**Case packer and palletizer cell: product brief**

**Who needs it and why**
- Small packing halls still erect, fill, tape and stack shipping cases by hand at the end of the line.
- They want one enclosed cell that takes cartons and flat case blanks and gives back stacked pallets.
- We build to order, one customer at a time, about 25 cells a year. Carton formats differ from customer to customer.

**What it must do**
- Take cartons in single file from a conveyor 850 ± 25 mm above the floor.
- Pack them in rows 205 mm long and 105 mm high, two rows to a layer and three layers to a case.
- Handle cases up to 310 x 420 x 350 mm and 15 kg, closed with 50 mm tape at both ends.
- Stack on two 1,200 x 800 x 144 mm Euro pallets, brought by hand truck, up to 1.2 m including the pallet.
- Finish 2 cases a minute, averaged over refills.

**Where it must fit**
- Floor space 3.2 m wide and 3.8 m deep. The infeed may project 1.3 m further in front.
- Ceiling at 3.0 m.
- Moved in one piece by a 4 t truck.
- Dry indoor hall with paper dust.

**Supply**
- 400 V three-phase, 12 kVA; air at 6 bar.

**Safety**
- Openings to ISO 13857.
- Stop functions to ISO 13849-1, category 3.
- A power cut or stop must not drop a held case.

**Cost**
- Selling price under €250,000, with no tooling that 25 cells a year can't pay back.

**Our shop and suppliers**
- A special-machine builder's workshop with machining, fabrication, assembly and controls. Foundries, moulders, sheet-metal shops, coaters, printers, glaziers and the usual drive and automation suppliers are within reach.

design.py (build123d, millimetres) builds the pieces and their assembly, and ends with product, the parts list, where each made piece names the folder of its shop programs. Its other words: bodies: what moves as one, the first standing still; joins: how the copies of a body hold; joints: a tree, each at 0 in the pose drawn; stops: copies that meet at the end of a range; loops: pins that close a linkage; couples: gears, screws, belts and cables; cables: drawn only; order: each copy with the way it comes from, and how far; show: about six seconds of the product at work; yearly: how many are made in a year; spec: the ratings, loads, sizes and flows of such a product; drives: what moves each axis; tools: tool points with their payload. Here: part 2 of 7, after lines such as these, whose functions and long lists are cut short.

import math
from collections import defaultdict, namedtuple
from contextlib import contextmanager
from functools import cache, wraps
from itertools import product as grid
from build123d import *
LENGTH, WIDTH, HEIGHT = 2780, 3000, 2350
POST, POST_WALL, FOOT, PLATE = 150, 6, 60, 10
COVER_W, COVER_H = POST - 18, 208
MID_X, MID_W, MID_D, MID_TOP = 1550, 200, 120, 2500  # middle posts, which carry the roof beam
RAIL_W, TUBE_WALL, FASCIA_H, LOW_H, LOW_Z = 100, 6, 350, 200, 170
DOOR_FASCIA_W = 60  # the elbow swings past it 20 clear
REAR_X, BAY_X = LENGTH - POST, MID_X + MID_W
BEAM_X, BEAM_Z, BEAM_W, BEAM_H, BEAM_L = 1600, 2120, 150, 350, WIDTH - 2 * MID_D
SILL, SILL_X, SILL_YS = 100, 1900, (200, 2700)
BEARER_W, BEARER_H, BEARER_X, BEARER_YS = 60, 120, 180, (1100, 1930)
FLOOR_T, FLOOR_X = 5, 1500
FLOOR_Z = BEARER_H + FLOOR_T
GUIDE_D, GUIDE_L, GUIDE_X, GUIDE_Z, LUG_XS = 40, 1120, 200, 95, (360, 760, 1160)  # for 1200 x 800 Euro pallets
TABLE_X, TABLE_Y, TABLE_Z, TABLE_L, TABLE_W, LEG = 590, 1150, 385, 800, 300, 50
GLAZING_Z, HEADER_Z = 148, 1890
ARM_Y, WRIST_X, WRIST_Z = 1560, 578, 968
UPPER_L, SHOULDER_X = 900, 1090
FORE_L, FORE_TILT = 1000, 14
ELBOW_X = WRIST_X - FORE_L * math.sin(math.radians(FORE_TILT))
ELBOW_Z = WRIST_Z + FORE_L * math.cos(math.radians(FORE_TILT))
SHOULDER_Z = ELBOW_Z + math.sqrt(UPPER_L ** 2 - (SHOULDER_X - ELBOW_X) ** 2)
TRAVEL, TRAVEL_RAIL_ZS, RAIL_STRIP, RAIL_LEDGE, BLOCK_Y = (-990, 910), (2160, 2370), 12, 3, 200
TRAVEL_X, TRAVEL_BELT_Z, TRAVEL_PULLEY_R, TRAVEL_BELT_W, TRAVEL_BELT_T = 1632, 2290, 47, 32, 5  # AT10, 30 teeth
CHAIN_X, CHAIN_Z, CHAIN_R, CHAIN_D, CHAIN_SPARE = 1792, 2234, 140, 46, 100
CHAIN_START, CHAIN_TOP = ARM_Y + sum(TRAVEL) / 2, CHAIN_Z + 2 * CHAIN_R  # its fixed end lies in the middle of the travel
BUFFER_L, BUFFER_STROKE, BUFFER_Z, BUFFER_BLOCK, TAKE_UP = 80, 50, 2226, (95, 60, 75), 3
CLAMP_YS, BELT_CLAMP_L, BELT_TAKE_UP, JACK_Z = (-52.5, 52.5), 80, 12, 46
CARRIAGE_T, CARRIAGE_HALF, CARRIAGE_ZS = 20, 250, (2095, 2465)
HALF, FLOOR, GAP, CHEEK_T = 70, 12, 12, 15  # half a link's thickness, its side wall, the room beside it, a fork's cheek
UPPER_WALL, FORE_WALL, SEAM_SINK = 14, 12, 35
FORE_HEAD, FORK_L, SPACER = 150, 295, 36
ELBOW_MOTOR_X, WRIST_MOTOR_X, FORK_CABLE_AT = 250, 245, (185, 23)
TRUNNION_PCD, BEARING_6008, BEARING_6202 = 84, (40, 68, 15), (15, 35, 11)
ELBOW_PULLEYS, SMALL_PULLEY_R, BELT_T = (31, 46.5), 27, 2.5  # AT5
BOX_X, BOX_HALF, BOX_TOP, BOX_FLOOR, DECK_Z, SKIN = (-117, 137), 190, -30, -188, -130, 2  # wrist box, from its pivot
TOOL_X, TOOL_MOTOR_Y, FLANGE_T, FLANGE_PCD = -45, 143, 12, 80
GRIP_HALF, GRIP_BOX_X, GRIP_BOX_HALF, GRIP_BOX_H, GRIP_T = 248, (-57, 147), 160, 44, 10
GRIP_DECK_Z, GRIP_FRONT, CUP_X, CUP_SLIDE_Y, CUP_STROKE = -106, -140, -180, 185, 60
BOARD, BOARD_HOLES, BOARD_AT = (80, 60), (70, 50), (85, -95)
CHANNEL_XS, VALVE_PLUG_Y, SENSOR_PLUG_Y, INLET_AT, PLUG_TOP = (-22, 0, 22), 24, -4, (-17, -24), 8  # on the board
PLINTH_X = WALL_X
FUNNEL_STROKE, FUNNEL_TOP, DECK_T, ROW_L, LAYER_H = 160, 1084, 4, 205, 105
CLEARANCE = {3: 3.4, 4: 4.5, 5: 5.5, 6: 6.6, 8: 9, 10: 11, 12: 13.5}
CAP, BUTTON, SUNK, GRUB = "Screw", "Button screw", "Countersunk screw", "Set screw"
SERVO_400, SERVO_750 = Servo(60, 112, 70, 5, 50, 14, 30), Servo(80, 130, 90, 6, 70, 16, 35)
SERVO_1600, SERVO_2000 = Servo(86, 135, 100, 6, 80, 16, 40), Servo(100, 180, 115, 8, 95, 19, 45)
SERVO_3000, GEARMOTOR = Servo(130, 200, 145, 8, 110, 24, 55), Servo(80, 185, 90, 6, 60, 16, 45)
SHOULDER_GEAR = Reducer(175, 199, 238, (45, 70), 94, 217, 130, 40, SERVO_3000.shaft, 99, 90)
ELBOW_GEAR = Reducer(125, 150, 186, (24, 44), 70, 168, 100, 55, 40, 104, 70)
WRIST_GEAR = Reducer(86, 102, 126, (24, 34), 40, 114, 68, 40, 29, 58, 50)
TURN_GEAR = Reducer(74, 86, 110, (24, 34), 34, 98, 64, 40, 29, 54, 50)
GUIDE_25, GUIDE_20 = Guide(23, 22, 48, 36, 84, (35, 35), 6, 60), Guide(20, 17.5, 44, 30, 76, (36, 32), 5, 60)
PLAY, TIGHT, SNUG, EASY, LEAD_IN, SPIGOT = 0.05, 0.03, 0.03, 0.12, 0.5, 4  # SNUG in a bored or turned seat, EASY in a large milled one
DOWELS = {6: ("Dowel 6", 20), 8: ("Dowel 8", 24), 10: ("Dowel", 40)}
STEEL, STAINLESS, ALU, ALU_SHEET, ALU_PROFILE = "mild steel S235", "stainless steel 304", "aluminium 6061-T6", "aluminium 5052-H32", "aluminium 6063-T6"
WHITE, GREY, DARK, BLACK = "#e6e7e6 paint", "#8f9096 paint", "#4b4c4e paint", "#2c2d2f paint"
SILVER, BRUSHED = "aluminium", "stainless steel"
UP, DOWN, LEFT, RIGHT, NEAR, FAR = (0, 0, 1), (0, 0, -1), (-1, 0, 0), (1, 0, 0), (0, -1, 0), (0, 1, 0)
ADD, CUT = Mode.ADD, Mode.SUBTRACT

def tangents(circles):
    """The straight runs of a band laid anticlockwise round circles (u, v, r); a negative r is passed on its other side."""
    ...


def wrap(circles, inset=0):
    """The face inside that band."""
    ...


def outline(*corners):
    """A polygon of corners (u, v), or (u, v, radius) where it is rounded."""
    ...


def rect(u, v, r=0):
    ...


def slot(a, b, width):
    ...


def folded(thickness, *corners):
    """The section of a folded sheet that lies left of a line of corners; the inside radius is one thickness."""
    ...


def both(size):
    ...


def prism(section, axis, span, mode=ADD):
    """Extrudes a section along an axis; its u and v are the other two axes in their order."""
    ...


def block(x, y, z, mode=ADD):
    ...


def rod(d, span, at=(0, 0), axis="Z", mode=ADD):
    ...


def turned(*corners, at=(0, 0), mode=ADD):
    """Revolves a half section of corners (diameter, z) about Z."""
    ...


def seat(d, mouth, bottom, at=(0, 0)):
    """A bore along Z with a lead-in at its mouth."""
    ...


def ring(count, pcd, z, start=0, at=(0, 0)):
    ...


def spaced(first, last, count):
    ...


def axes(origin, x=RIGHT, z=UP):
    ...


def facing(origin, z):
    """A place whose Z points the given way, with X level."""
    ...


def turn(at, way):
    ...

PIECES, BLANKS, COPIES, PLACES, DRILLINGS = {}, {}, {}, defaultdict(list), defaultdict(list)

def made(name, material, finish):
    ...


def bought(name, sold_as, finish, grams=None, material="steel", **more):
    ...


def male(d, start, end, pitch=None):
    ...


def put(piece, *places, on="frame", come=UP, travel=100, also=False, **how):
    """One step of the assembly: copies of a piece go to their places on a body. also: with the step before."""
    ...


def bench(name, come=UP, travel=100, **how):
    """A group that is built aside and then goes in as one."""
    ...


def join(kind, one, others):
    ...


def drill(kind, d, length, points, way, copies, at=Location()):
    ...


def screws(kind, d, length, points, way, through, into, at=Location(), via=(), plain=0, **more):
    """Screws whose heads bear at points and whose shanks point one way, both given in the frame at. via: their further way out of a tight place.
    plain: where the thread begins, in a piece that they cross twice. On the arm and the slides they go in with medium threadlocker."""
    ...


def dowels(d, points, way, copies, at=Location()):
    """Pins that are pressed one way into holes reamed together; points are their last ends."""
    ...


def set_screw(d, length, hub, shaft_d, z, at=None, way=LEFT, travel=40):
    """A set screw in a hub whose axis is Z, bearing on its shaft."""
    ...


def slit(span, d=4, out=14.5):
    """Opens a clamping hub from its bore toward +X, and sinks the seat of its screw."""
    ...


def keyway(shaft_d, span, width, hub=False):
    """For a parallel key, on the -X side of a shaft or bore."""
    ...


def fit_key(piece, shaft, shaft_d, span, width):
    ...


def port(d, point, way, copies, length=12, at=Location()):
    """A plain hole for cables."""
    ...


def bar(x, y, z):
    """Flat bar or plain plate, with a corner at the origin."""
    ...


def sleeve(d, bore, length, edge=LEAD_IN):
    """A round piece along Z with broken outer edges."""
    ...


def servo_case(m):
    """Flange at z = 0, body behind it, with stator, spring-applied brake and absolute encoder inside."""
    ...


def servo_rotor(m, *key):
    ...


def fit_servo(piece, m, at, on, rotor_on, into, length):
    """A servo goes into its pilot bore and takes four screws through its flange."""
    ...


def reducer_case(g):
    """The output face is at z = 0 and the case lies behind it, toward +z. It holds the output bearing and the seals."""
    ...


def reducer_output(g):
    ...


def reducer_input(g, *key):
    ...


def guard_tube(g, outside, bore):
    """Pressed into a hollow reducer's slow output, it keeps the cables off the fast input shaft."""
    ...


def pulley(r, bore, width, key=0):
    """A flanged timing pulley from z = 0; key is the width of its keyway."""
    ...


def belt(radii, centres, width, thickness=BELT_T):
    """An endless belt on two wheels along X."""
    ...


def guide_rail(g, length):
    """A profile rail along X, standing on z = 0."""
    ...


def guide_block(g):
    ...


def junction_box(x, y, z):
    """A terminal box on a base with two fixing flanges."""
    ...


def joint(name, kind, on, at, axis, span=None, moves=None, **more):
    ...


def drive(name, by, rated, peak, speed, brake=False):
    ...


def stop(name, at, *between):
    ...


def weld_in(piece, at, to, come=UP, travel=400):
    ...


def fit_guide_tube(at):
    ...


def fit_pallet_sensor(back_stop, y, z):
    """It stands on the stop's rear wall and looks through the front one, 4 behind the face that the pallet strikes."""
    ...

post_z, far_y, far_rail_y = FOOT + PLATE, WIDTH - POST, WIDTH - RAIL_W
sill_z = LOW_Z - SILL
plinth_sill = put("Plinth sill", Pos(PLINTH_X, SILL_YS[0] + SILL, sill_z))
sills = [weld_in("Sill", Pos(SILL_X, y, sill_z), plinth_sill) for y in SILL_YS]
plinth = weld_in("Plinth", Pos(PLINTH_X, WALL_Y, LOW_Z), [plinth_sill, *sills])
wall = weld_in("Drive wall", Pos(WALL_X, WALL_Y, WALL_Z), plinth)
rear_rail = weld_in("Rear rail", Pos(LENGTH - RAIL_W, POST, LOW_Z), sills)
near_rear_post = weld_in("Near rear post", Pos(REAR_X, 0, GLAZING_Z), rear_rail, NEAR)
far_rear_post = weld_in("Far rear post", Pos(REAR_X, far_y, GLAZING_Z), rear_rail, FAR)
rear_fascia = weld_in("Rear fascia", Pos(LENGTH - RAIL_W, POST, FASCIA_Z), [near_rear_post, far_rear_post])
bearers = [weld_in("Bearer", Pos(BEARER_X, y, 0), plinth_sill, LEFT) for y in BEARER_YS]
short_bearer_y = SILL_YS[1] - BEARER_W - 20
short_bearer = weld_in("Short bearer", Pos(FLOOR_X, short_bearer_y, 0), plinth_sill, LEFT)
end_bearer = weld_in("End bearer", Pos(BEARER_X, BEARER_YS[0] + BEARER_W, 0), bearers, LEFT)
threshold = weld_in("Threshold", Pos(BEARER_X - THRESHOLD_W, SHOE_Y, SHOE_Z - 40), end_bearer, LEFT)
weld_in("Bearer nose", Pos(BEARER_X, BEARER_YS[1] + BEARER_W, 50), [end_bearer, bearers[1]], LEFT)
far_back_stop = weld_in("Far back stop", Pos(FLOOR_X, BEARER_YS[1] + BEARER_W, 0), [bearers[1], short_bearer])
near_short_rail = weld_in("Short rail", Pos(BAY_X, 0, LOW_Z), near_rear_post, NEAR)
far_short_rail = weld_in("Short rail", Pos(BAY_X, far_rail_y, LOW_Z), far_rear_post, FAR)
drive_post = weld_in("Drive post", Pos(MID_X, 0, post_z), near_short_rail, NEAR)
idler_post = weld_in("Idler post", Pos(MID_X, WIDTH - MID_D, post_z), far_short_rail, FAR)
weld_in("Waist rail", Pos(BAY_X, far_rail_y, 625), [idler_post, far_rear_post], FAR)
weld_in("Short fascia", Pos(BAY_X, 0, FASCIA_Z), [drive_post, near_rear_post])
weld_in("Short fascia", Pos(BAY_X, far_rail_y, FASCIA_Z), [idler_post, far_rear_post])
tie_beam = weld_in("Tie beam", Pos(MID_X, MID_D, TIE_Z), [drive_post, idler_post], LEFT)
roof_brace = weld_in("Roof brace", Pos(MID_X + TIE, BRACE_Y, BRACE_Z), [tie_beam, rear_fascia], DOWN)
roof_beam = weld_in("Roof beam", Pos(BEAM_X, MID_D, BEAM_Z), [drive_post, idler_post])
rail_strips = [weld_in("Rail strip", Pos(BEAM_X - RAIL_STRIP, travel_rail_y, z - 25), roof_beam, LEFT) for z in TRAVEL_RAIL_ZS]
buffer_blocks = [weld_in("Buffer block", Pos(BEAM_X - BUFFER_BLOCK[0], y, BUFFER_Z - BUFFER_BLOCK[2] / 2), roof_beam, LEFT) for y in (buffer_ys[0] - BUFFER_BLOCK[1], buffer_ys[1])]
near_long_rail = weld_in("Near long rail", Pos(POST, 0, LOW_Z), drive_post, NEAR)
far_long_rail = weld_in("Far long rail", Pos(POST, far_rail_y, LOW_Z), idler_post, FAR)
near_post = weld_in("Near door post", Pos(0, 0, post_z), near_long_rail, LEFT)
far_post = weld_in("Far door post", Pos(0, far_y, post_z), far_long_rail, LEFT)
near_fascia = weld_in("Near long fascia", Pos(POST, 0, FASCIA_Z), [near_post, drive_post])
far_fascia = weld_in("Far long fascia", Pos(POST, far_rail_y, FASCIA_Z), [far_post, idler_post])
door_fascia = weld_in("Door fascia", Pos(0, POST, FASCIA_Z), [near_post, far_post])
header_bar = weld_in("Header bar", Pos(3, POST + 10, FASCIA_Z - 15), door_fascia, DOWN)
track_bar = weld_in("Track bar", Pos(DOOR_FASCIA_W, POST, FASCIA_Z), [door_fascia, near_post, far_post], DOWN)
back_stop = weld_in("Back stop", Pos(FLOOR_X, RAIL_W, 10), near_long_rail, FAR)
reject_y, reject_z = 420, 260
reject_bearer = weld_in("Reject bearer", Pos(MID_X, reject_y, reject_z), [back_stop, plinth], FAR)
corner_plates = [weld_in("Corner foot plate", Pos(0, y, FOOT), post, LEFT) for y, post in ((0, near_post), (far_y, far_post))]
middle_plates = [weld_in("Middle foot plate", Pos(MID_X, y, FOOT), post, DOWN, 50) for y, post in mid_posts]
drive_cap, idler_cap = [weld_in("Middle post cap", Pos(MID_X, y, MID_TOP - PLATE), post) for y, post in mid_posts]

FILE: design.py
beacon_cap = weld_in("Beacon cap", Pos(0, 0, HEIGHT), near_post)
corner_caps = [weld_in("Corner cap", Pos(x, y, HEIGHT) * Rot(Z=angle), post) for x, y, angle, post in
               ((REAR_X, 0, 0, near_rear_post), (0, WIDTH, -90, far_post), (LENGTH, WIDTH, 180, far_rear_post))]
corner_caps.append(weld_in("Corner cap", Pos(LENGTH, 0, GLAZING_Z) * Rot(Y=180), near_rear_post, DOWN, 50))

for plate, size in [*((name, (POST, POST)) for name in corner_plates), *((name, (MID_W, MID_D)) for name in middle_plates)]:
    at = COPIES[plate].at * Pos(size[0] / 2, size[1] / 2)
    drill("tap", 20, 30, [(0, 0, 0)], UP, plate, at)
    put("Machine foot", at, come=DOWN, travel=35)
for (sill, y), x in grid(zip(sills, SILL_YS), (2010, 2490)):
    drill("tap", 20, 40, [(x, y + SILL / 2, sill_z)], UP, sill)
    with bench(f"foot at {x}, {y}", DOWN, 45):
        put("Levelling foot", Pos(x, y + SILL / 2, sill_z))
        put("Lock nut", Pos(x, y + SILL / 2, sill_z - 18), travel=65)

# Holes in the tops of the fascias, for drawing the signal leads round the corners.
for fascia, places in ((near_fascia, grid((POST + 60, MID_X - 60), [RAIL_W / 2])), (far_fascia, grid((POST + 60, MID_X - 60), [WIDTH - RAIL_W / 2])),
                       (door_fascia, grid([DOOR_FASCIA_W / 2], (POST + 60, WIDTH - POST - 60)))):
    for x, y in places:
        port(40, (x, y, HEIGHT), DOWN, fascia)
        join("snap", put("Hole plug", Pos(x, y, HEIGHT), travel=20), fascia)

for post, x, y, z, way in ((near_post, POST / 2, POST + 1, 166, NEAR), (far_post, POST / 2, far_y - 1, 166, FAR), (idler_post, MID_X + MID_W / 2, WIDTH - MID_D - 1, 270, FAR)):
    port(70, (x, y, z), way, post)
    cover = put("Post cover", Pos(x - COVER_W / 2, y - (way == NEAR), z - COVER_H / 2), come=(0, -way[1], 0))
    screws(BUTTON, 4, 10, grid((x - 59, x + 59), [y], (z - 88, z + 94)), way, cover, post)
at = Pos(POST / 2, WIDTH - POST / 2, HEIGHT + PLATE)
drill("tap", 8, PLATE, [(0, 0, 0)], DOWN, corner_caps[1], at)
put("Wing screw", at, travel=15)

for y in (960, 1820):
    panel = put("Plinth panel", Pos(PLINTH_X - 2, y, 235), come=LEFT)
    screws(BUTTON, 5, 12, grid([PLINTH_X - 2], (y + 20, y + 780), [295]), RIGHT, panel, plinth)
reject_table = put("Reject table", Pos(1700, 300, reject_z + 100))
screws(SUNK, 6, 25, grid((1780, 1960), (reject_y + 25, reject_y + 75), [reject_z + 120]), DOWN, reject_table, reject_bearer)
for x in (1845, 1915):
    lug = put("Table lug", Pos(x, 835, reject_z + 120))
    screws(SUNK, 6, 55, [(x + 25, 845, reject_z + 160)], DOWN, lug, reject_table)

inner_guide_y = BEARER_YS[0] - 40 - GUIDE_D / 2
spacers = put("Guide spacer", *(facing((x, BEARER_YS[0] + BEARER_W - TUBE_WALL, GUIDE_Z), NEAR) for x in LUG_XS), come=NEAR, travel=120)
drill("drill", 20.5, TUBE_WALL, grid(LUG_XS, [BEARER_YS[0]], [GUIDE_Z]), FAR, bearers[0])
with bench("inner pallet guide", NEAR):
    guide = fit_guide_tube(Pos(GUIDE_X, inner_guide_y, GUIDE_Z) * Rot(X=-90))
screws(CAP, 6, 110, grid(LUG_XS, [BEARER_YS[0] + BEARER_W], [GUIDE_Z]), NEAR, [], guide)
drill("drill", CLEARANCE[6], TUBE_WALL, grid(LUG_XS, [BEARER_YS[0] + BEARER_W], [GUIDE_Z]), NEAR, bearers[0])
PALLET_SENSORS = (330, 110), (2410, 60)  # at the near pallet's cross board and the far one's middle block
pallet_sensor = fit_pallet_sensor(back_stop, *PALLET_SENSORS[0])
fit_pallet_sensor(far_back_stop, *PALLET_SENSORS[1])

# Floor, with the table for layer pads between the two pallet places.
bearer_mid = [y + BEARER_W / 2 for y in BEARER_YS]
packer_floor = put("Packer floor", Pos(FLOOR_X, BEARER_YS[0], BEARER_H), path=[[0, 0, 30], [-2800, 0, 0]])
for bearer, y in zip([*bearers, short_bearer], [*bearer_mid, short_bearer_y + BEARER_W / 2]):
    screws(BUTTON, 6, 16, grid((1560, 2400), [y], [FLOOR_Z]), DOWN, packer_floor, bearer, via=[[0, 0, 20], [-2600, 0, 0]])
with bench("middle floor", travel=300):
    floor = put("Middle floor", Pos(BEARER_X, BEARER_YS[0], BEARER_H))
    leg_places = [(0, 20), (500, 20), (700, 20), (700, 240), (290, 240)]
    legs = []
    for x, y in leg_places:
        at = Pos(TABLE_X + 10 + x, TABLE_Y + y, FLOOR_Z)
        legs.append(put("Table leg", at))
        screws(CAP, 8, 20, [(LEG / 2, 15, -FLOOR_T)], UP, floor, legs[-1], at)
    table = put("Table top", Pos(TABLE_X, TABLE_Y, TABLE_Z))
    for leg in legs:
        screws(SUNK, 8, 25, [(LEG / 2, 15, TABLE_Z + PLATE - FLOOR_Z)], DOWN, table, leg, COPIES[leg].at)
    at = Pos(TABLE_X + 655, TABLE_Y + 5, TABLE_Z + PLATE)
    screws(CAP, 6, 25, grid((12, 38), [15], [-PLATE]), UP, table, put("Table upright", at), at)
    for x in (600, 740):
        at = Pos(TABLE_X + x, TABLE_Y + 205, TABLE_Z + PLATE)
        screws(SUNK, 6, 55, [(25, 10, 40)], DOWN, put("Table lug", at), table, at)
    kerb = put("Pallet kerb", Pos(BEARER_X + 20, BEARER_YS[1] - 55, FLOOR_Z))
    screws(CAP, 6, 20, grid((300, 800, 1300), [BEARER_YS[1] - 30], [BEARER_H]), UP, floor, kerb)
for bearer, y in zip(bearers, bearer_mid):
    screws(BUTTON, 6, 16, grid((240, 840, 1440), [y], [FLOOR_Z]), DOWN, floor, bearer)

# Pallet guides: one hangs from each long rail.
GUIDE_SENSOR_XS = 580, 1005
for rail, at in ((near_long_rail, Pos(0, RAIL_W + 50, GUIDE_Z)), (far_long_rail, Pos(2 * GUIDE_X + GUIDE_L, far_rail_y - 50, GUIDE_Z) * Rot(Z=180))):
    with bench(f"pallet guide of {rail}", come=turn(at, FAR)):
        guide = fit_guide_tube(Pos(GUIDE_X, at.position.Y, GUIDE_Z))
        hangers = [put("Guide hanger", at * Pos(x)) for x in LUG_XS]
        for hanger, x in zip(hangers, LUG_XS):
            screws(BUTTON, 6, 16, grid((x - 22, x + 22), [0], [GUIDE_D / 2 + 4]), DOWN, hanger, guide, at)
        for x in GUIDE_SENSOR_XS * (rail == far_long_rail):
            place = Pos(x, far_rail_y - 50, GUIDE_Z + GUIDE_D / 2)
            screws(BUTTON, 5, 12, grid((45, 90), [0], [4]), DOWN, put("Guide sensor", place), guide, place)
    for hanger, x in zip(hangers, LUG_XS):
        screws(BUTTON, 6, 16, grid((x - 22, x + 22), [-85], [LOW_Z - GUIDE_Z - 4]), UP, hanger, rail, at)

# ================================================================ arm
# A link's X runs from joint to joint and its Z along the joint axes, toward the far side.
CHEEK_IN, CHEEK_OUT, INSIDE = HALF + GAP, HALF + GAP + CHEEK_T, HALF - FLOOR
UPPER_SHAPE = [(0, 0, 125), (UPPER_L - 158, -84, -30), (UPPER_L - 81, -67, 40), (UPPER_L, 0, 110), (UPPER_L - 190, 225, -150)]  # the notch takes the folded forearm
FORE_SHAPE = [(FORE_HEAD + 24, 67, 24), (FORE_HEAD + 24, -12, 24), (237, -63, 24), (900, -211, -150), (FORE_L, 0, 77), (900, 211, -150)]
FORK_SHAPE = [(0, 0, 88), (FORK_L - 8, -70, 8), (FORK_L - 8, 70, 8)]
FORK_SCREWS, FORK_DOWELS = [(180, 60), (180, -13), (250, 66), (250, -64)], [(212, 66), (282, -60)]
MOTOR_POSTS = list(grid(both(24), both(48)))
ELBOW_MOTOR_POSTS, HATCH = list(grid(both(66), both(56))), (80, 68)
ELBOW_KEY, SMALL_KEY = (18, 40), (12, 28)
ELBOW_GEAR_KEY, WRIST_KEY, TOOL_KEY = ((g.shaft_end - length - back, g.shaft_end - back) for g, length, back in ((ELBOW_GEAR, 22, 4), (WRIST_GEAR, 16, 1), (TURN_GEAR, 16, 1)))
CARRIAGE_X = BEAM_X - RAIL_STRIP - GUIDE_25.block_h - CARRIAGE_T
BRACKET_L, BRACKET_T = CARRIAGE_X - SHOULDER_X, 20
BRACKET_SHAPE = [(0, 0, 125), (BRACKET_L, -30, 0), (BRACKET_L, 300, 0)]
BRACKET_Y, WEB_X, WEB_Z = HALF + SHOULDER_GEAR.flange_at[1], SHOULDER_X + 165, 2380
CLAMP_SCREWS = list(grid(both(20), both(26)))


def seam(shape, wall, shares):
    """Places for the screws that join two shells, along the middle of their wall."""
    runs = tangents([(u, v, r - wall / 2) for u, v, r in shape])
    return [tuple(round(c) for c in runs[k][0] + (runs[k][1] - runs[k][0]) * share)[:2] for k, share in shares]


@made("Carriage plate", ALU, WHITE)
def make_carriage_plate():
    with BuildPart() as p:
        prism(rect(both(CARRIAGE_HALF), (0, CARRIAGE_ZS[1] - CARRIAGE_ZS[0]), 6), "X", (0, CARRIAGE_T))
        for y, z in CLAMP_SCREWS:  # one belt clamp slides here
            y, z = y + CLAMP_YS[1], z + TRAVEL_BELT_Z - CARRIAGE_ZS[0]
            prism(slot((y - BELT_TAKE_UP, z), (y + BELT_TAKE_UP, z), 7), "X", (0, CARRIAGE_T), CUT)
    return p.part


def carriage_bracket(bore):
    with BuildPart() as p:
        prism(wrap(BRACKET_SHAPE), "Z", (0, BRACKET_T))
        seat(bore, 0, BRACKET_T)
    return p.part


@made("Drive bracket", ALU, WHITE)
def make_drive_bracket():
    return carriage_bracket(SHOULDER_GEAR.pilot + EASY)


@made("Trunnion bracket", ALU, WHITE)
def make_trunnion_bracket():
    return carriage_bracket(BEARING_6008[0])


@made("Carriage web", ALU, WHITE)
def make_carriage_web():
    """Makes a box of the two brackets, against the arm's inertia along the travel."""
    return bar(CARRIAGE_X - WEB_X, BRACKET_Y + CHEEK_IN, BRACKET_T)


@made("Motor adapter", ALU, SILVER)
def make_motor_adapter():
    """Its two bores centre the servo on the reducer's own pilot."""
    with BuildPart() as p:
        add(sleeve(SHOULDER_GEAR.flange - 4, 100, 30))
        seat(SHOULDER_GEAR.pilot + SNUG, 0, SPIGOT + 1)
        seat(SERVO_3000.pilot + SNUG, 30, 25)
    return p.part


@made("Elbow guard tube", "acetal (POM)", "white plastic")
def make_elbow_guard_tube():
    return guard_tube(ELBOW_GEAR, 38, 33)


@made("Wrist guard tube", "acetal (POM)", "white plastic")
def make_wrist_guard_tube():
    return guard_tube(WRIST_GEAR, 27.6, 24)


@made("Trunnion", "steel C45", "blackened steel")
def make_trunnion():
    """Hollow, for the cables. Its spigot sits in the cheek and its journal in a 6008 bearing."""
    d, width = BEARING_6008[0], BEARING_6008[2]
    with BuildPart() as p:
        turned((32, -6), (d - 1.04, -6), (d - 0.04, -5.5), (d - 0.04, 0), (98, 0), (98, GAP - 2), (47, GAP - 2), (47, GAP),
               (d + 0.02, GAP), (d + 0.02, GAP + width - 1), (d - 1.98, GAP + width), (32, GAP + width))
    return p.part


def shell(shape, wall, side):
    """One half of a link, milled hollow from the seam; side is +1 for the far half."""
    with BuildPart() as p:
        prism(wrap(shape), "Z", sorted((0, side * HALF)))
        prism(wrap(shape, wall), "Z", sorted((0, side * INSIDE)), CUT)
    return p.part


def bearing_boss(x):
    """A seat for a 6008 bearing in a near shell, open to the outside, with a shoulder for the outer ring."""
    _, outside, width = BEARING_6008
    rod(outside + 16, (-INSIDE, width + 3 - HALF), (x, 0))
    rod(outside - 8, (-HALF, 0), (x, 0), mode=CUT)
    seat(outside - TIGHT, -HALF, width - HALF, (x, 0))


def upper_arm_shell(side):
    with BuildPart() as p:
        add(shell(UPPER_SHAPE, UPPER_WALL, side))
        prism(wrap([(ELBOW_MOTOR_X, 0, ELBOW_PULLEYS[0] + 6), (UPPER_L, 0, ELBOW_PULLEYS[1] + 6)]), "Z", sorted((0, side * 22)), CUT)  # the belt's way past the notch
    return p.part


@made("Upper arm far shell", ALU, BLACK)
def make_upper_arm_far_shell():
    window = SERVO_2000.flange / 2 + 4
    with BuildPart() as p:
        add(upper_arm_shell(1))
        seat(SHOULDER_GEAR.spigot + SNUG, HALF, INSIDE)
        seat(ELBOW_GEAR.pilot + EASY, INSIDE, HALF, (UPPER_L, 0))
        prism(Pos(ELBOW_MOTOR_X) * rect(both(window), both(window), 12), "Z", (0, HALF), CUT)
    return p.part


@made("Upper arm near shell", ALU, BLACK)
def make_upper_arm_near_shell():
    with BuildPart() as p:
        add(upper_arm_shell(-1))
        for x in (0, UPPER_L):
            bearing_boss(x)
        prism(Pos(ELBOW_MOTOR_X) * rect(both(HATCH[0]), both(HATCH[1]), 12), "Z", (-HALF, 0), CUT)
    return p.part


@made("Belt hatch", ALU_SHEET, BLACK)
def make_belt_hatch():
    """Under it lie the screws that tension the elbow's belt, and the plugs of the cables that pass through its loop."""
    with BuildPart() as p:
        prism(rect(both(HATCH[0] + 16), both(HATCH[1] + 16), 12), "Z", (0, 3))
    return p.part


def forearm_shell(side):
    with BuildPart() as p:
        add(shell(FORE_SHAPE, FORE_WALL, side))
        for pocket in ([(385, 0, 62), (840, 0, 46)], [(376, 0, 76), (498, 0, 71)], [(606, 0, 67), (752, 0, 61)]):  # thin the walls between the screws
            prism(wrap(pocket), "Z", sorted((0, side * (HALF - 4))), CUT)
    return p.part


@made("Forearm far shell", ALU, BLACK)
def make_forearm_far_shell():
    with BuildPart() as p:
        add(forearm_shell(1))
        seat(WRIST_GEAR.pilot + EASY, INSIDE, HALF, (FORE_L, 0))
        rod(32, (0, HALF), FORK_CABLE_AT, mode=CUT)
    return p.part


def motor_window(span):
    prism(Pos(WRIST_MOTOR_X) * rect(both(33), both(33), 8), "Z", span, CUT)


@made("Forearm near shell", ALU, BLACK)
def make_forearm_near_shell():
    vents = [*grid([(355, 425), (435, 505)], (40, 27)), *grid([(725, 795), (805, 875)], (18, 0, -18))]
    with BuildPart() as p:
        add(forearm_shell(-1))
        bearing_boss(FORE_L)
        motor_window((-HALF, 0))
        for (start, end), y in vents:
            prism(slot((start, y), (end, y), 7), "Z", (-HALF, 0), CUT)
    return p.part


def fork_plate(shape, thickness, far, bore=0):
    with BuildPart() as p:
        prism(shape, "Z", (0, thickness))
        if far:
            rod(32, (0, thickness), FORK_CABLE_AT, mode=CUT)
        else:
            motor_window((0, thickness))
        if bore and far:
            rod(bore, (0, thickness), mode=CUT)
            seat(ELBOW_GEAR.spigot + SNUG, 0, SPIGOT + 0.5)
        elif bore:
            seat(bore, thickness, 0)
    return p.part


def fork_pad():
    return outline((FORE_HEAD + 4, 82, 8), (FORE_HEAD + 4, -20, 8), (228, -79, 8), (FORK_L, -77, 8), (FORK_L, 77, 8))


@made("Far fork spacer", ALU, BLACK)
def make_far_fork_spacer():
    return fork_plate(fork_pad(), GAP, True)


@made("Near fork spacer", ALU, BLACK)
def make_near_fork_spacer():
    return fork_plate(fork_pad(), GAP, False)


@made("Far fork cheek", ALU, DARK)
def make_far_fork_cheek():
    return fork_plate(wrap(FORK_SHAPE), CHEEK_T, True, ELBOW_GEAR.bore + 4)


@made("Near fork cheek", ALU, "#7d7b78 paint")
def make_near_fork_cheek():
    return fork_plate(wrap(FORK_SHAPE), CHEEK_T, False, BEARING_6008[0])


@made("Fork cover", ALU_SHEET, BLACK)
def make_fork_cover():
    with BuildPart() as p:
        prism(wrap(FORK_SHAPE, 4), "Z", (0, 2))
    return p.part


@made("Elbow cable cover", "PA12", "black plastic")
def make_elbow_cable_cover():
    ends, high = [(0, 0, 30), (*FORK_CABLE_AT, 26)], 56
    with BuildPart() as p:
        prism(wrap(ends), "Z", (0, high))
        fillet(p.edges().group_by(Axis.Z)[-1], 8)
        prism(rect((85, 115), (-32, 57), 8), "Z", (0, 4))
        prism(wrap(ends, 3), "Z", (0, high - 5), CUT)
    return p.part


def motor_plate(m, posts, thickness, margin, slotted=True):
    """Its slots let the motor slide to tension the belt."""
    x, y = posts[-1]
    with BuildPart() as p:
        prism(rect(both(x + margin + 2 * slotted), both(y + margin), 5), "Z", (0, thickness))
        for u, v in posts * slotted:
            prism(slot((u - TAKE_UP, v), (u + TAKE_UP, v), CLEARANCE[6]), "Z", (0, thickness), CUT)
        rod(m.pilot + 0.4, (0, thickness), mode=CUT)
    return p.part


@made("Elbow motor plate", ALU, SILVER)
def make_elbow_motor_plate():
    return motor_plate(SERVO_2000, ELBOW_MOTOR_POSTS, 10, 10)


@made("Small motor plate", STAINLESS, BRUSHED)
def make_small_motor_plate():
    return motor_plate(SERVO_400, MOTOR_POSTS, 6, 9)


@made("Motor post", ALU, SILVER)
def make_motor_post():
    return sleeve(14, CLEARANCE[6], SPACER)


SHOULDER_GEAR_NAME = "cycloidal reducer 201:1, 1600 N m rated, 4000 peak, with angular-contact output bearings and lip seal"
ELBOW_GEAR_NAME = "hollow-shaft cycloidal reducer 117:1, 780 N m rated, 1560 peak, with output bearings and seals"
WRIST_GEAR_NAME = "flat hollow strain wave reducer, 126 across, 160:1, 150 N m rated, 300 peak, with crossed-roller bearing and seals"
TOOL_GEAR_NAME = "hollow strain wave reducer size 25, 80:1, 82 N m rated, 178 peak, with crossed-roller bearing and seals"
SERVO_1600_NAME = "servo motor 1.6 kW 5.1 N m 3000 rpm, 86 flange, with holding brake and multi-turn encoder"
SERVO_2000_NAME = "servo motor 2 kW 6.4 N m 3000 rpm, 100 flange, with holding brake and multi-turn encoder"
SERVO_3000_NAME = "servo motor 3 kW 9.6 N m 3000 rpm, 130 flange, with holding brake and multi-turn encoder"


@bought("Shoulder reducer", SHOULDER_GEAR_NAME, "blackened steel", 7600)
def make_shoulder_reducer():
    return reducer_case(SHOULDER_GEAR)


@bought("Shoulder reducer output", SHOULDER_GEAR_NAME, "steel", 13600)
def make_shoulder_reducer_output():
    return reducer_output(SHOULDER_GEAR)


@bought("Shoulder reducer input", SHOULDER_GEAR_NAME, "steel", 500)
def make_shoulder_reducer_input():
    with BuildPart() as p:
        add(reducer_input(SHOULDER_GEAR))
        with Locations((0, 0, SHOULDER_GEAR.shaft_end - 4)):
            add(sleeve(52, SHOULDER_GEAR.bore, 20))
        slit((SHOULDER_GEAR.shaft_end - 4, SHOULDER_GEAR.shaft_end + 16), 5, 18)
    return p.part


@bought("Elbow reducer", ELBOW_GEAR_NAME, "blackened steel", 4300)
def make_elbow_reducer():
    return reducer_case(ELBOW_GEAR)


@bought("Elbow reducer output", ELBOW_GEAR_NAME, "steel", 5700)
def make_elbow_reducer_output():
    return reducer_output(ELBOW_GEAR)


@bought("Elbow reducer input", ELBOW_GEAR_NAME, "steel", 900)
def make_elbow_reducer_input():
    return reducer_input(ELBOW_GEAR, ELBOW_GEAR_KEY, 6)


@bought("Wrist reducer", WRIST_GEAR_NAME, "blackened steel", 950)
def make_wrist_reducer():
    return reducer_case(WRIST_GEAR)


@bought("Wrist reducer output", WRIST_GEAR_NAME, "steel", 1400)
def make_wrist_reducer_output():
    return reducer_output(WRIST_GEAR)


@bought("Wrist reducer input", WRIST_GEAR_NAME, "steel", 200)
def make_wrist_reducer_input():
    return reducer_input(WRIST_GEAR, WRIST_KEY, 5)


@bought("Tool reducer", TOOL_GEAR_NAME, "blackened steel", 600)
def make_tool_reducer():
    return reducer_case(TURN_GEAR)


@bought("Tool reducer output", TOOL_GEAR_NAME, "steel", 700)
def make_tool_reducer_output():
    return reducer_output(TURN_GEAR)


@bought("Tool reducer input", TOOL_GEAR_NAME, "steel", 200)
def make_tool_reducer_input():
    return reducer_input(TURN_GEAR, TOOL_KEY, 5)


@bought("Shoulder servo", SERVO_3000_NAME, "black paint", 10200)
def make_shoulder_servo():
    return servo_case(SERVO_3000)


@bought("Shoulder servo rotor", SERVO_3000_NAME, "steel", 3000)
def make_shoulder_servo_rotor():
    return servo_rotor(SERVO_3000)


@bought("Elbow servo", SERVO_2000_NAME, "black paint", 5400)
def make_elbow_servo():
    return servo_case(SERVO_2000)


@bought("Elbow servo rotor", SERVO_2000_NAME, "steel", 1600)
def make_elbow_servo_rotor():
    return servo_rotor(SERVO_2000, ELBOW_KEY, 6)


@bought("Elbow key", "parallel key DIN 6885 B 6 x 6 x 22", "steel", 6)
def make_elbow_key():
    return bar(6, 6, ELBOW_KEY[1] - ELBOW_KEY[0])


@bought("Small key", "parallel key DIN 6885 B 5 x 5 x 16", "steel", 3)
def make_small_key():
    return bar(5, 5, SMALL_KEY[1] - SMALL_KEY[0])


@bought("Travel key", "parallel key DIN 6885 B 10 x 8 x 32", "steel", 20)
def make_travel_key():
    return bar(8, 10, TRAVEL_KEY[1] - TRAVEL_KEY[0])


def dowel(d):
    length = DOWELS[d][1]
    with BuildPart() as p:
        turned((0, 0), (0.8 * d, 0), (d, 0.1 * d), (d, length - 0.1 * d), (0.8 * d, length), (0, length))
    return p.part


@bought("Dowel", "ISO2338 10x40", "steel")
def make_dowel():
    return dowel(10)


@bought("Dowel 8", "ISO2338 8x24", "steel")
def make_dowel_8():
    return dowel(8)


@bought("Dowel 6", "ISO2338 6x20", "steel")
def make_dowel_6():
    return dowel(6)


@bought("Cable grip", "split flanged cable gland with strain relief for a 40 mm bore", "black plastic", 35, "PA6")
def make_cable_grip():
    with BuildPart() as p:
        turned((30, -12), (38, -12), (39.6, -10), (39.6, 0), (66, 0), (66, 10), (30, 10))
    return p.part


@bought("Elbow motor pulley", "timing pulley AT5 40 teeth, bore 19 with keyway", SILVER, 190, "aluminium")
def make_elbow_motor_pulley():
    return pulley(ELBOW_PULLEYS[0], SERVO_2000.shaft, 26, 6)


@bought("Elbow gear pulley", "timing pulley AT5 60 teeth, bore 55 with keyway", SILVER, 320, "aluminium")
def make_elbow_gear_pulley():
    return pulley(ELBOW_PULLEYS[1], ELBOW_GEAR.shaft, 26, 6)


@bought("Small motor pulley", "timing pulley AT5 35 teeth, bore 14 with keyway", SILVER, 100, "aluminium")
def make_small_motor_pulley():
    return pulley(SMALL_PULLEY_R, SERVO_400.shaft, 17, 5)


@bought("Small gear pulley", "timing pulley AT5 35 teeth, bore 40 with keyway", SILVER, 60, "aluminium")
def make_small_gear_pulley():
    return pulley(SMALL_PULLEY_R, WRIST_GEAR.shaft, 17, 5)


@bought("Elbow belt", "steel-cord timing belt 20 AT5 1550", "black rubber", 90, "rubber")
def make_elbow_belt():
    return belt(ELBOW_PULLEYS, UPPER_L - ELBOW_MOTOR_X, 20)


@bought("Wrist belt", "steel-cord timing belt 12 AT5 1685", "black rubber", 70, "rubber")
def make_wrist_belt():
    return belt((SMALL_PULLEY_R,) * 2, FORE_L - WRIST_MOTOR_X, 12)


@bought("Tool belt", "steel-cord timing belt 12 AT5 460", "black rubber", 20, "rubber")
def make_tool_belt():
    return belt((SMALL_PULLEY_R,) * 2, TOOL_MOTOR_Y, 12)


# ---------------------------------------------------------------- wrist, built round its pivot
CHEEK_SHAPE = [(-113, BOX_FLOOR, 0), (70, BOX_FLOOR, 0), (2, -2, 68), (-81, -14, 32)]
BOX_POST, BOX_POST_H, POD_BLOCK, POD_CORNER = 16, 122, 12, (92, -60)
POD_SCREW_ZS = -158, -132, -117


@made("Wrist floor", ALU, SILVER)
def make_wrist_floor():
    front, back, side = BOX_X[0] + 3, BOX_X[1] - SKIN, BOX_HALF - SKIN
    with BuildPart() as p:
        prism(outline((front + 16, -side), (back, -side), (back, side), (front + 16, side), (front, side - 16), (front, 16 - side)), "Z", (-FLOOR, 0))
        seat(TURN_GEAR.pilot + SNUG, 0, -FLOOR, (TOOL_X, 0))
    return p.part


@made("Near wrist cheek", ALU, "#c9cbc9 paint")
def make_near_wrist_cheek():
    with BuildPart() as p:
        prism(wrap(CHEEK_SHAPE), "Y", (0, CHEEK_T))
        rod(BEARING_6008[0], (CHEEK_T - 7, CHEEK_T), axis="Y", mode=CUT)
        chamfer(p.faces().sort_by(Axis.Y)[-1].inner_wires()[0].edges(), LEAD_IN)
    return p.part


@made("Far wrist cheek", ALU, "#c9cbc9 paint")
def make_far_wrist_cheek():
    with BuildPart() as p:
        prism(wrap(CHEEK_SHAPE), "Y", (0, CHEEK_T))
        rod(WRIST_GEAR.spigot + SNUG, (0, SPIGOT + 0.5), axis="Y", mode=CUT)
        chamfer(p.faces().sort_by(Axis.Y)[0].inner_wires()[0].edges(), LEAD_IN)
        rod(WRIST_GEAR.bore + 3, (0, CHEEK_T), axis="Y", mode=CUT)
        prism(rect((TOOL_X - 38, TOOL_X + 78), (BOX_FLOOR - 20, DECK_Z - 5), 10), "Y", (0, CHEEK_T), CUT)  # way for belt and cables
    return p.part


@made("Wrist front", ALU_SHEET, "#a3a5a3 paint")
def make_wrist_front():
    side, notch, bottom = BOX_HALF - 18, CHEEK_OUT + 1, BOX_FLOOR - FLOOR
    with BuildPart() as p:
        prism(outline((-side, bottom), (side, bottom), (side, BOX_TOP), (notch, BOX_TOP), (notch, DECK_Z, 3), (-notch, DECK_Z, 3), (-notch, BOX_TOP), (-side, BOX_TOP)), "X", (0, 3))
    return p.part


@made("Wrist deck", ALU_SHEET, "#c9cbc9 paint")
def make_wrist_deck():
    with BuildPart() as p:
        prism(folded(SKIN, (BOX_X[1], BOX_FLOOR - FLOOR), (BOX_X[1], DECK_Z), (BOX_X[0] + 4, DECK_Z)), "Y", both(CHEEK_IN - 0.5))
    return p.part


def pod_side(side):
    """The outer wall of a pod, with the facet at its front edge."""
    with BuildPart() as p:
        line = [(BOX_X[0] + 1, side * (BOX_HALF - 16)), (BOX_X[0] + 17, side * BOX_HALF), (BOX_X[1], side * BOX_HALF)]
        prism(folded(SKIN, *line[::-side]), "Z", (BOX_FLOOR - FLOOR, BOX_TOP))
        prism(outline((POD_CORNER[0], BOX_TOP), (BOX_X[1], POD_CORNER[1]), (BOX_X[1], BOX_TOP)), "Y", both(BOX_HALF), CUT)
    return p.part


@made("Near pod side", ALU_SHEET, GREY)
def make_near_pod_side():
    return pod_side(-1)


@made("Far pod side", ALU_SHEET, GREY)
def make_far_pod_side():
    return pod_side(1)


def pod_hood(side):
    inner, outer = side * (CHEEK_OUT + 0.5), side * (BOX_HALF - SKIN - 0.5)
    with BuildPart() as p:
        prism(folded(SKIN, (BOX_X[1], BOX_FLOOR - FLOOR), (BOX_X[1], POD_CORNER[1]), (POD_CORNER[0], BOX_TOP), (BOX_X[0] + 3.5, BOX_TOP)), "Y", sorted((inner, outer)))
        prism(outline((BOX_X[0], side * (BOX_HALF - 22)), (BOX_X[0] + 22, side * BOX_HALF), (BOX_X[0], side * BOX_HALF))
              if side > 0 else outline((BOX_X[0], -BOX_HALF), (BOX_X[0] + 22, -BOX_HALF), (BOX_X[0], 22 - BOX_HALF)), "Z", (BOX_TOP - 5, 0), CUT)
        if side > 0:
            prism(rect((-14, 26), (CHEEK_OUT - 10, CHEEK_OUT + 48), 8), "Z", (BOX_TOP - 5, 0), CUT)  # cable way
    return p.part

@made("Near pod hood", ALU_SHEET, "#a3a5a3 paint")
def make_near_pod_hood():
    return pod_hood(-1)


@made("Far pod hood", ALU_SHEET, "#a3a5a3 paint")
def make_far_pod_hood():
    return pod_hood(1)


@made("Pod post", ALU, SILVER)
def make_pod_post():
    return bar(BOX_POST, BOX_POST, BOX_POST_H)


@made("Pod block", ALU, SILVER)
def make_pod_block():
    return bar(POD_BLOCK, BOX_POST, POD_BLOCK)  # the hood lies on it


@made("Tool flange", ALU, SILVER)
def make_tool_flange():
    """ISO 9409-1-80-6-M8: six M8 and a pin of 8 on a circle of 80, round a 50 H7 bore, which also takes the reducer's spigot."""
    with BuildPart() as p:
        add(sleeve(100, TURN_GEAR.spigot + 0.02, FLANGE_T))
        for mouth in (0, FLANGE_T):
            seat(TURN_GEAR.spigot + 0.02, mouth, FLANGE_T / 2)
    return p.part


@made("Centring ring", ALU, SILVER)
def make_centring_ring():
    return sleeve(TURN_GEAR.spigot - 0.02, TURN_GEAR.bore + 1, FLANGE_T - SPIGOT + 2.8)


# ---------------------------------------------------------------- gripper, built down from the tool flange
GRIP_BASE_Z, GRIP_SIDE_Z = -GRIP_BOX_H - GRIP_T, (-284, -96)
GRIP_POSTS = list(grid((-110, 20), both(105)))
CUP_CYLINDER_Z, CUP_CYLINDER_H, CUP_FOOT_T = -221, 152, 16


@made("Valve box", ALU, "#5c5d5e paint")
def make_valve_box():
    with BuildPart() as p:
        prism(rect(GRIP_BOX_X, both(GRIP_BOX_HALF), 25), "Z", (-GRIP_BOX_H, 0))
        for start, floor in ((GRIP_BOX_X[0] + 10, -8), (43, -6)):  # thicker under the tool flange
            prism(rect((start, GRIP_BOX_X[1] - 10), both(GRIP_BOX_HALF - 10), 15), "Z", (-GRIP_BOX_H, floor), CUT)
        rod(TURN_GEAR.bore + 1, (-8, 0), mode=CUT)
        seat(TURN_GEAR.spigot + 0.02, 0, -3)
    return p.part


@made("Gripper base", ALU, "#c9cbc9 paint")
def make_gripper_base():
    front, back = CUP_X + 12, GRIP_BOX_X[1]
    with BuildPart() as p:
        prism(outline((front, -GRIP_BOX_HALF + 5), (back, -GRIP_BOX_HALF + 5, 22), (back, GRIP_BOX_HALF - 5, 22), (front, GRIP_BOX_HALF - 5)), "Z", (0, GRIP_T))
        prism(rect((-40, 125), both(80), 20), "Z", (0, GRIP_T), CUT)
        prism(rect((-145, -75), both(75), 15), "Z", (0, GRIP_T), CUT)
    return p.part


@made("Flap tucker", STAINLESS, DARK)
def make_flap_tucker():
    with BuildPart() as p:
        prism(folded(2, (0, 0), (0, -24), (85, -24)), "Y", both(130))
        for side in both(1):
            prism(Pos(85, side * 130) * Rot(Z=45) * rect(both(14), both(14)), "Z", (-30, -18), CUT)
    return p.part


@made("Gripper post", ALU, DARK)
def make_gripper_post():
    return sleeve(25, CLEARANCE[6], GRIP_BASE_Z - GRIP_DECK_Z)


@made("Gripper deck", ALU, SILVER)
def make_gripper_deck():
    with BuildPart() as p:
        prism(rect((GRIP_FRONT, 45), both(GRIP_HALF)), "Z", (-GRIP_T, 0))
        for y in ((-228, -128), both(82), (128, 228)):
            prism(rect((GRIP_FRONT + 28, 22), y, 15), "Z", (-GRIP_T, 0), CUT)
    return p.part


@made("Gripper side", ALU_SHEET, GREY)
def make_gripper_side():
    front, back, (bottom, top) = -184, 45, GRIP_SIDE_Z
    with BuildPart() as p:
        prism(outline((front, bottom, 3), (back - 12, bottom, 3), (back, bottom + 14, 3), (back, top, 3), (front + 47, top, 3), (front, top - 56, 3)), "Y", (0, 2))
    return p.part


@made("Gripper front", ALU, DARK)
def make_gripper_front():
    with BuildPart() as p:
        prism(rect(both(210), (-214, GRIP_DECK_Z), 4), "X", (-GRIP_T, 0))
        prism(rect(both(120), (-196, -158), 12), "X", (-GRIP_T, 0), CUT)
        for y in spaced(-100, 100, 6):
            rod(12, (-GRIP_T, 0), (y, -138), "X", CUT)
    return p.part


@made("Upper cup bar", ALU, SILVER)
def make_upper_cup_bar():
    with BuildPart() as p:
        block((0, 12), (0, 340), (0, 45))
        prism(rect((135, 205), (19, 37), 4), "X", (0, 12), CUT)
    return p.part


@made("Lower cup bar", ALU, "#a3a5a3 paint")
def make_lower_cup_bar():
    return bar(12, 200, 45)


@made("Cup foot", ALU, "white paint")
def make_cup_foot():
    return bar(40, 130, 10)


@bought("Suction cup", "oval bellows suction cup 84 x 40, polyurethane, M10 stem with flow check valve and 4 mm hose fitting", "#1f9a2e plastic", 45, "TPU", threads=male(10, -12, 0))
def make_suction_cup():
    with BuildPart() as p:
        rod(10, (-12, 0))
        rod(8, (-20, -12))
        prism(slot((-22, 0), (22, 0), 30), "Z", (0, 6))
        prism(slot((-22, 0), (22, 0), 40), "Z", (6, 18))
        prism(slot((-22, 0), (22, 0), 28), "Z", (8, 18), CUT)
        for x in both(17):
            rod(16, (8, 14), (x, 0))
        rod(4, (-20, 8), mode=CUT)
    return p.part


def ram_section(d, piston, length, stroke, reach, gap=0):
    """A piston at the closed end of its barrel and its rod, which comes out at z = 0; with gap, the room for its stroke."""
    top, under = length - 10, length - 22 - (stroke if gap else 0)
    return [(0, -reach), (d + 2 * gap, -reach), (d + 2 * gap, under), (piston + 2 * gap, under), (piston + 2 * gap, top), (0, top)]


CUP_SLIDE_NAME = "guided air cylinder, bore 16, stroke 60, 6 bar, with two guide rods"
AirSlide = namedtuple("AirSlide", "half length piston rod rods_at stroke foot")
SMALL_SLIDE, FUNNEL_SLIDE = AirSlide((17, 24), CUP_CYLINDER_H, 16, 8, 16, CUP_STROKE, CUP_FOOT_T), AirSlide((24, 55), 210, 32, 16, 39, FUNNEL_STROKE, 14)


def air_slide(s):
    with BuildPart() as p:
        prism(rect(both(s.half[0]), both(s.half[1]), 3), "Z", (0, s.length))
        turned(*ram_section(s.rod, s.piston, s.length, s.stroke, 2, PLAY), mode=CUT)
        for y in both(s.rods_at):
            rod(s.rod + 2 * PLAY, (0, s.length - 10), (0, y), mode=CUT)
    return p.part


def air_slide_ram(s):
    with BuildPart() as p:
        turned(*ram_section(s.rod, s.piston, s.length, s.stroke, 2))
        for y in both(s.rods_at):
            rod(s.rod, (-2, s.length - 12), (0, y))
        block(both(s.half[0] - 1), both(s.half[1]), (-s.foot, -2))
    return p.part


def air_joint(name, on, cylinder, s, rated, peak, speed):
    """A guided cylinder is drawn shut, and runs out between its own stops."""
    at = COPIES[cylinder[0]].at
    joint(name, "slide", on, at.position, turn(at, UP), (-s.stroke, 0))
    drive(name, cylinder, rated, peak, speed)
    for end in (-s.stroke, 0):
        stop(name, end, *cylinder)


@bought("Cup cylinder", CUP_SLIDE_NAME, "white paint", 380, "aluminium")
def make_cup_cylinder():
    return air_slide(SMALL_SLIDE)


@bought("Cup cylinder ram", CUP_SLIDE_NAME, "steel", 170)
def make_cup_cylinder_ram():
    return air_slide_ram(SMALL_SLIDE)


@bought("Case sensor", "photoelectric case sensor 24 V 20 mA, PNP", "#b9ab1c plastic", 30, "plastic")
def make_case_sensor():
    with BuildPart() as p:
        prism(outline((-18, 0), (8, 0), (8, 45), (18, 60), (-18, 60)), "X", (-18, 0))
    return p.part


@bought("Valve block", "valve block 24 V 4 W: two 5/3 valves and a three-stage vacuum ejector, 200 l/min, with latching valve and vacuum switch", "#3b4f7a plastic", 420, "plastic")
def make_valve_block():
    with BuildPart() as p:
        block(both(40), both(30), (-8, 0))
        for x in CHANNEL_XS:
            block((x - 9, x + 9), both(30), (-30, -8))
    return p.part


@made("Gripper board", "FR4", "green")
def make_gripper_board():
    with BuildPart() as p:
        prism(rect(both(BOARD[0] / 2), both(BOARD[1] / 2)), "Z", (0, 1.6))
        for at in grid(both(BOARD_HOLES[0] / 2), both(BOARD_HOLES[1] / 2)):
            rod(3.2, (0, 1.6), at, mode=CUT)
    return p.part


@bought("Board spacer", "spacer sleeve 6 x 3.2 x 5", "white plastic", 1, "PA6")
def make_board_spacer():
    return sleeve(6, 3.2, 5, 0.2)


# ---------------------------------------------------------------- travel axis
TRAVEL_GEAR_NAME = "planetary gearbox 10:1, 90 frame, 80 N m rated, for belt drives: shaft 32 in taper roller bearings, 6 kN radial"
TRAVEL_GUIDE_NAME = "profile rail size 25, 2500 long, with sealed ball blocks"
IDLER_NAME = "idler pulley AT10 30 teeth on two sealed bearings"
GEAR_FLANGE_T, PULLEY_W, PULLEY_DROP = 16, 40, MID_TOP - TRAVEL_BELT_Z + 20
TRAVEL_SHAFT, TRAVEL_HUB, ENCODER_H, IDLER_PLATE_T = 32, (-26, -10), 38, 20
CAP_SCREWS, TRAVEL_KEY = list(grid(both(62), both(38))), (4 - PULLEY_DROP, 36 - PULLEY_DROP)


@bought("Travel servo", SERVO_1600_NAME, "#2a2a2a paint", 3400)
def make_travel_servo():
    return servo_case(SERVO_1600)


@bought("Travel servo rotor", SERVO_1600_NAME, "steel", 1100)
def make_travel_servo_rotor():
    return servo_rotor(SERVO_1600)


@bought("Travel encoder", SERVO_1600_NAME, "#8a8a8a paint", 500)
def make_travel_encoder():
    half = SERVO_1600.flange / 2
    with BuildPart() as p:
        prism(rect(both(half), both(half), 4), "Z", (0, ENCODER_H))
        for x, y in grid(both(half), repeat=2):
            prism(Pos(x, y) * rect(both(14), both(14), 5), "Z", (0, ENCODER_H), CUT)
    return p.part


@bought("Travel plug", SERVO_1600_NAME, "orange plastic", 80)
def make_travel_plug():
    with BuildPart() as p:
        rod(24, (0, 22))
        rod(18, (0, 40), (0, 12), "Y")
    return p.part


def travel_gear_section(gap=0):
    shaft = TRAVEL_SHAFT + 2 * gap
    return [(0, -PULLEY_DROP), (shaft, -PULLEY_DROP), (shaft, -140 - gap), (70 + 2 * gap, -140 - gap), (70 + 2 * gap, -60 + gap), (0, -60 + gap)]


def travel_sun_section(gap=0):
    bore, low, top = 0 if gap else SERVO_1600.shaft, TRAVEL_HUB[0] - gap, GEAR_FLANGE_T if gap else TRAVEL_HUB[1]
    return [(0, -59.5 - gap), (36 + 2 * gap, -59.5 - gap), (36 + 2 * gap, -45 + gap), (30 + 2 * gap, -45 + gap), (30 + 2 * gap, low),
            (44 + 2 * gap, low), (44 + 2 * gap, top), (bore, top), *([(bore, -36), (0, -36)] if bore else [])]


@bought("Travel gearbox", TRAVEL_GEAR_NAME, WHITE, 4600)
def make_travel_gearbox():
    """Its nose reaches down to the pulley, so the belt pulls 22 from the bearings' housing."""
    with BuildPart() as p:
        prism(rect(both(72), both(50), 6), "Z", (0, GEAR_FLANGE_T))
        rod(90, (PULLEY_W + 2 - PULLEY_DROP, 0))
        rod(SERVO_1600.pilot + SNUG, (GEAR_FLANGE_T - 6, GEAR_FLANGE_T), mode=CUT)
        turned(*travel_gear_section(PLAY), mode=CUT)
        turned(*travel_sun_section(PLAY), mode=CUT)
        rod(10, (0, 50), (14.5, sum(TRAVEL_HUB) / 2), "Y", CUT)  # for the key that tightens the hub
    return p.part


@bought("Travel gearbox output", TRAVEL_GEAR_NAME, "steel", 1600)
def make_travel_gearbox_output():
    with BuildPart() as p:
        turned(*travel_gear_section())
        keyway(TRAVEL_SHAFT, TRAVEL_KEY, 10)
    return p.part


@bought("Travel gearbox input", TRAVEL_GEAR_NAME, "steel", 250)
def make_travel_gearbox_input():
    with BuildPart() as p:
        turned(*travel_sun_section())
        slit(TRAVEL_HUB)
    return p.part


@bought("Travel pulley", "timing pulley AT10 30 teeth, bore 32 with keyway", SILVER, 650, "aluminium")
def make_travel_pulley():
    return pulley(TRAVEL_PULLEY_R, TRAVEL_SHAFT, PULLEY_W, 10)


@bought("Travel idler", IDLER_NAME, SILVER, 600, "aluminium")
def make_travel_idler():
    with BuildPart() as p:
        add(pulley(TRAVEL_PULLEY_R, 40 + 2 * PLAY, PULLEY_W))
        rod(52 + 2 * PLAY, (10 - PLAY, 30 + PLAY), mode=CUT)
    return p.part


@bought("Travel idler hub", IDLER_NAME, "steel", 400)
def make_travel_idler_hub():
    with BuildPart() as p:
        rod(40, (0, PULLEY_W + 2))
        rod(52, (10, 30))
        seat(25, PULLEY_W + 2, PULLEY_W + 1 - SPIGOT)
    return p.part


@made("Idler column", STEEL, "zinc steel")
def make_idler_column():
    with BuildPart() as p:
        add(sleeve(88, 0, PULLEY_DROP - PULLEY_W - 2))
        with Locations((0, 0, -SPIGOT)):
            add(sleeve(25 - SNUG, 0, SPIGOT + 1))
    return p.part


@made("Idler plate", STEEL, WHITE)
def make_idler_plate():
    with BuildPart() as p:
        prism(rect(both(74), both(54), 6), "Z", (0, IDLER_PLATE_T))
    return p.part


@bought("Travel belt", "steel-cord timing belt 32 AT10, open length 6030, clamped and tensioned at the carriage", "black rubber", 1200, "rubber")
def make_travel_belt():
    return belt((TRAVEL_PULLEY_R,) * 2, WIDTH - MID_D, TRAVEL_BELT_W, TRAVEL_BELT_T)  # it ends in the two clamps; drawn endless


@bought("Travel rail", TRAVEL_GUIDE_NAME, "steel", 8000)
def make_travel_rail():
    return guide_rail(GUIDE_25, 2500)


@bought("Travel block", TRAVEL_GUIDE_NAME, "steel", 510)
def make_travel_block():
    return guide_block(GUIDE_25)


BELT_GAP = TRAVEL_X - TRAVEL_PULLEY_R - TRAVEL_BELT_T - CARRIAGE_X - CARRIAGE_T


@made("Belt clamp", ALU, SILVER)
def make_belt_clamp():
    """Its groove keeps an end of the belt in the teeth of the clamp plate."""
    with BuildPart() as p:
        half, top, step = BELT_CLAMP_L / 2, JACK_Z + 8, JACK_Z - 11  # the step takes the head of a jack screw
        prism(outline((-half, -top), (half, -top), (half, step), (0, step, 4), (0, top), (-half, top)), "X", (0, BELT_GAP + TRAVEL_BELT_T))
        block((BELT_GAP, BELT_GAP + TRAVEL_BELT_T), both(BELT_CLAMP_L / 2), both(TRAVEL_BELT_W / 2 + 1), CUT)
    return p.part


@bought("Clamp plate", "toothed clamp plate for a 32 AT10 belt, 80 x 70", "zinc steel", 350)
def make_clamp_plate():
    return bar(8, BELT_CLAMP_L, 70)  # its eight teeth are not drawn


@bought("Buffer", "hydraulic shock absorber, stroke 50, 330 J, square flange", "blackened steel", 900)
def make_buffer():
    """Beyond the range, it takes 180 kg at 1.5 m/s and the drive's push, 250 J, with 6 kN."""
    with BuildPart() as p:
        prism(rect(both(29), both(29), 4), "Z", (0, 12))
        rod(36, (-70, BUFFER_L - BUFFER_STROKE - 8))
        rod(12, (0, BUFFER_L - 8))
        rod(25, (BUFFER_L - 8, BUFFER_L))
    return p.part


CHAIN_NAME = "enclosed energy chain 46, bend radius 140, 1490 long, with end brackets and strain relief"
CHAIN_END_L, CHAIN_FOOT = 40, 25


@made("Chain arm", STAINLESS, BRUSHED)
def make_chain_arm():
    """Reaches from the carriage over the roof beam and takes the moving end of the energy chain."""
    top = CHAIN_TOP - CHAIN_FOOT - 4 - CARRIAGE_ZS[1]
    with BuildPart() as p:
        prism(folded(4, (CHAIN_X + 40 - CARRIAGE_X, top + 4), (-4, top + 4), (-4, -50)), "Y", both(40))
    return p.part


@made("Chain tray", STAINLESS, BRUSHED)
def make_chain_tray():
    with BuildPart() as p:
        prism(folded(2, (0, 70), (0, 0), (84, 0), (84, 25)), "Y", (0, 1150))
    return p.part


@bought("Chain end", CHAIN_NAME, "black plastic", 50, "PA6")
def make_chain_end():
    with BuildPart() as p:
        block(both(36), (0, CHAIN_END_L), (-CHAIN_FOOT, 8 - CHAIN_FOOT))
        block(both(25), (0, CHAIN_END_L), both(CHAIN_FOOT))
        rod(CHAIN_D + 1, (0, CHAIN_END_L), axis="Y", mode=CUT)
    return p.part


@bought("Carriage box", "terminal box 150 x 100 x 80 with glands and hybrid motor sockets", GREY, 1100)
def make_carriage_box():
    return junction_box(150, 100, 80)


# ---------------------------------------------------------------- the arm goes together on the bench, from the carriage outward
def link(x, z, toward):
    return axes((x, ARM_Y, z), (toward[0] - x, 0, toward[1] - z), FAR)


UPPER, FORE = link(SHOULDER_X, SHOULDER_Z, (ELBOW_X, ELBOW_Z)), link(ELBOW_X, ELBOW_Z, (WRIST_X, WRIST_Z))
SHOULDER, WRIST = axes((SHOULDER_X, ARM_Y, SHOULDER_Z), RIGHT, FAR), Pos(WRIST_X, ARM_Y, WRIST_Z)
PIVOT = axes((WRIST_X, ARM_Y, WRIST_Z), RIGHT, FAR)
TOOL_GEAR = WRIST * Pos(TOOL_X, 0, BOX_FLOOR - FLOOR - GAP)
GRIP = TOOL_GEAR * Pos(0, 0, -FLANGE_T)
FLIP = Rot(X=180)


def at_z(points, z):
    return [(x, y, z) for x, y in points]


def fit_pulley(piece, at, on, shaft_d, width, come, screw=(5, 6)):
    name = put(piece, at, on=on, come=come, travel=width + 20)
    set_screw(*screw, name, shaft_d, width / 2)
    return name


def fit_trunnion(at, cheek, count, kind=SUNK, length=25, grip=CHEEK_T):
    name = put("Trunnion", at, on=COPIES[cheek].body, come=turn(at, UP), travel=20)
    screws(kind, 6, length, ring(count, TRUNNION_PCD, -grip), UP, cheek, name, at)
    return name


def fit_small_drive(at, on, rotor_on, floor, wheel_at=12):
    """A 400 W servo on its plate and four posts; at is the motor's flange, with the shaft toward the floor."""
    posts = put("Motor post", *(at * Pos(x, y, 6) for x, y in MOTOR_POSTS), on=on, come=turn(at, DOWN), travel=80)
    with bench(f"{rotor_on} drive", turn(at, DOWN), 120):
        plate = put("Small motor plate", at, on=on)
        motor = fit_servo("Servo 400", SERVO_400, at, on, rotor_on, plate, 20)
        fit_key("Small key", motor[1], SERVO_400.shaft, SMALL_KEY, 5)
        wheel = fit_pulley("Small motor pulley", at * Pos(0, 0, wheel_at), rotor_on, SERVO_400.shaft, 17, turn(at, UP))
    screws(CAP, 6, 50, at_z(MOTOR_POSTS, 0), UP, [plate, *posts], floor, at)
    return motor, wheel


def fit_guard_tube(piece, gear):
    at = COPIES[gear[1]].at
    join("press", put(piece, at, on=COPIES[gear[1]].body, come=turn(at, DOWN), travel=120), gear[1])


def close_link(piece, pins, far_shell, at, travel):
    """Two pins stand in a link's far shell and set the near one, and so its bearing, in line with the reducer."""
    dowels(6, at_z(pins, -10), UP, far_shell, at)
    name = put(piece, at, on=COPIES[far_shell].body, come=NEAR, travel=travel)
    drill("ream", 6, 23, at_z(pins, 10), DOWN, name, at)
    return name
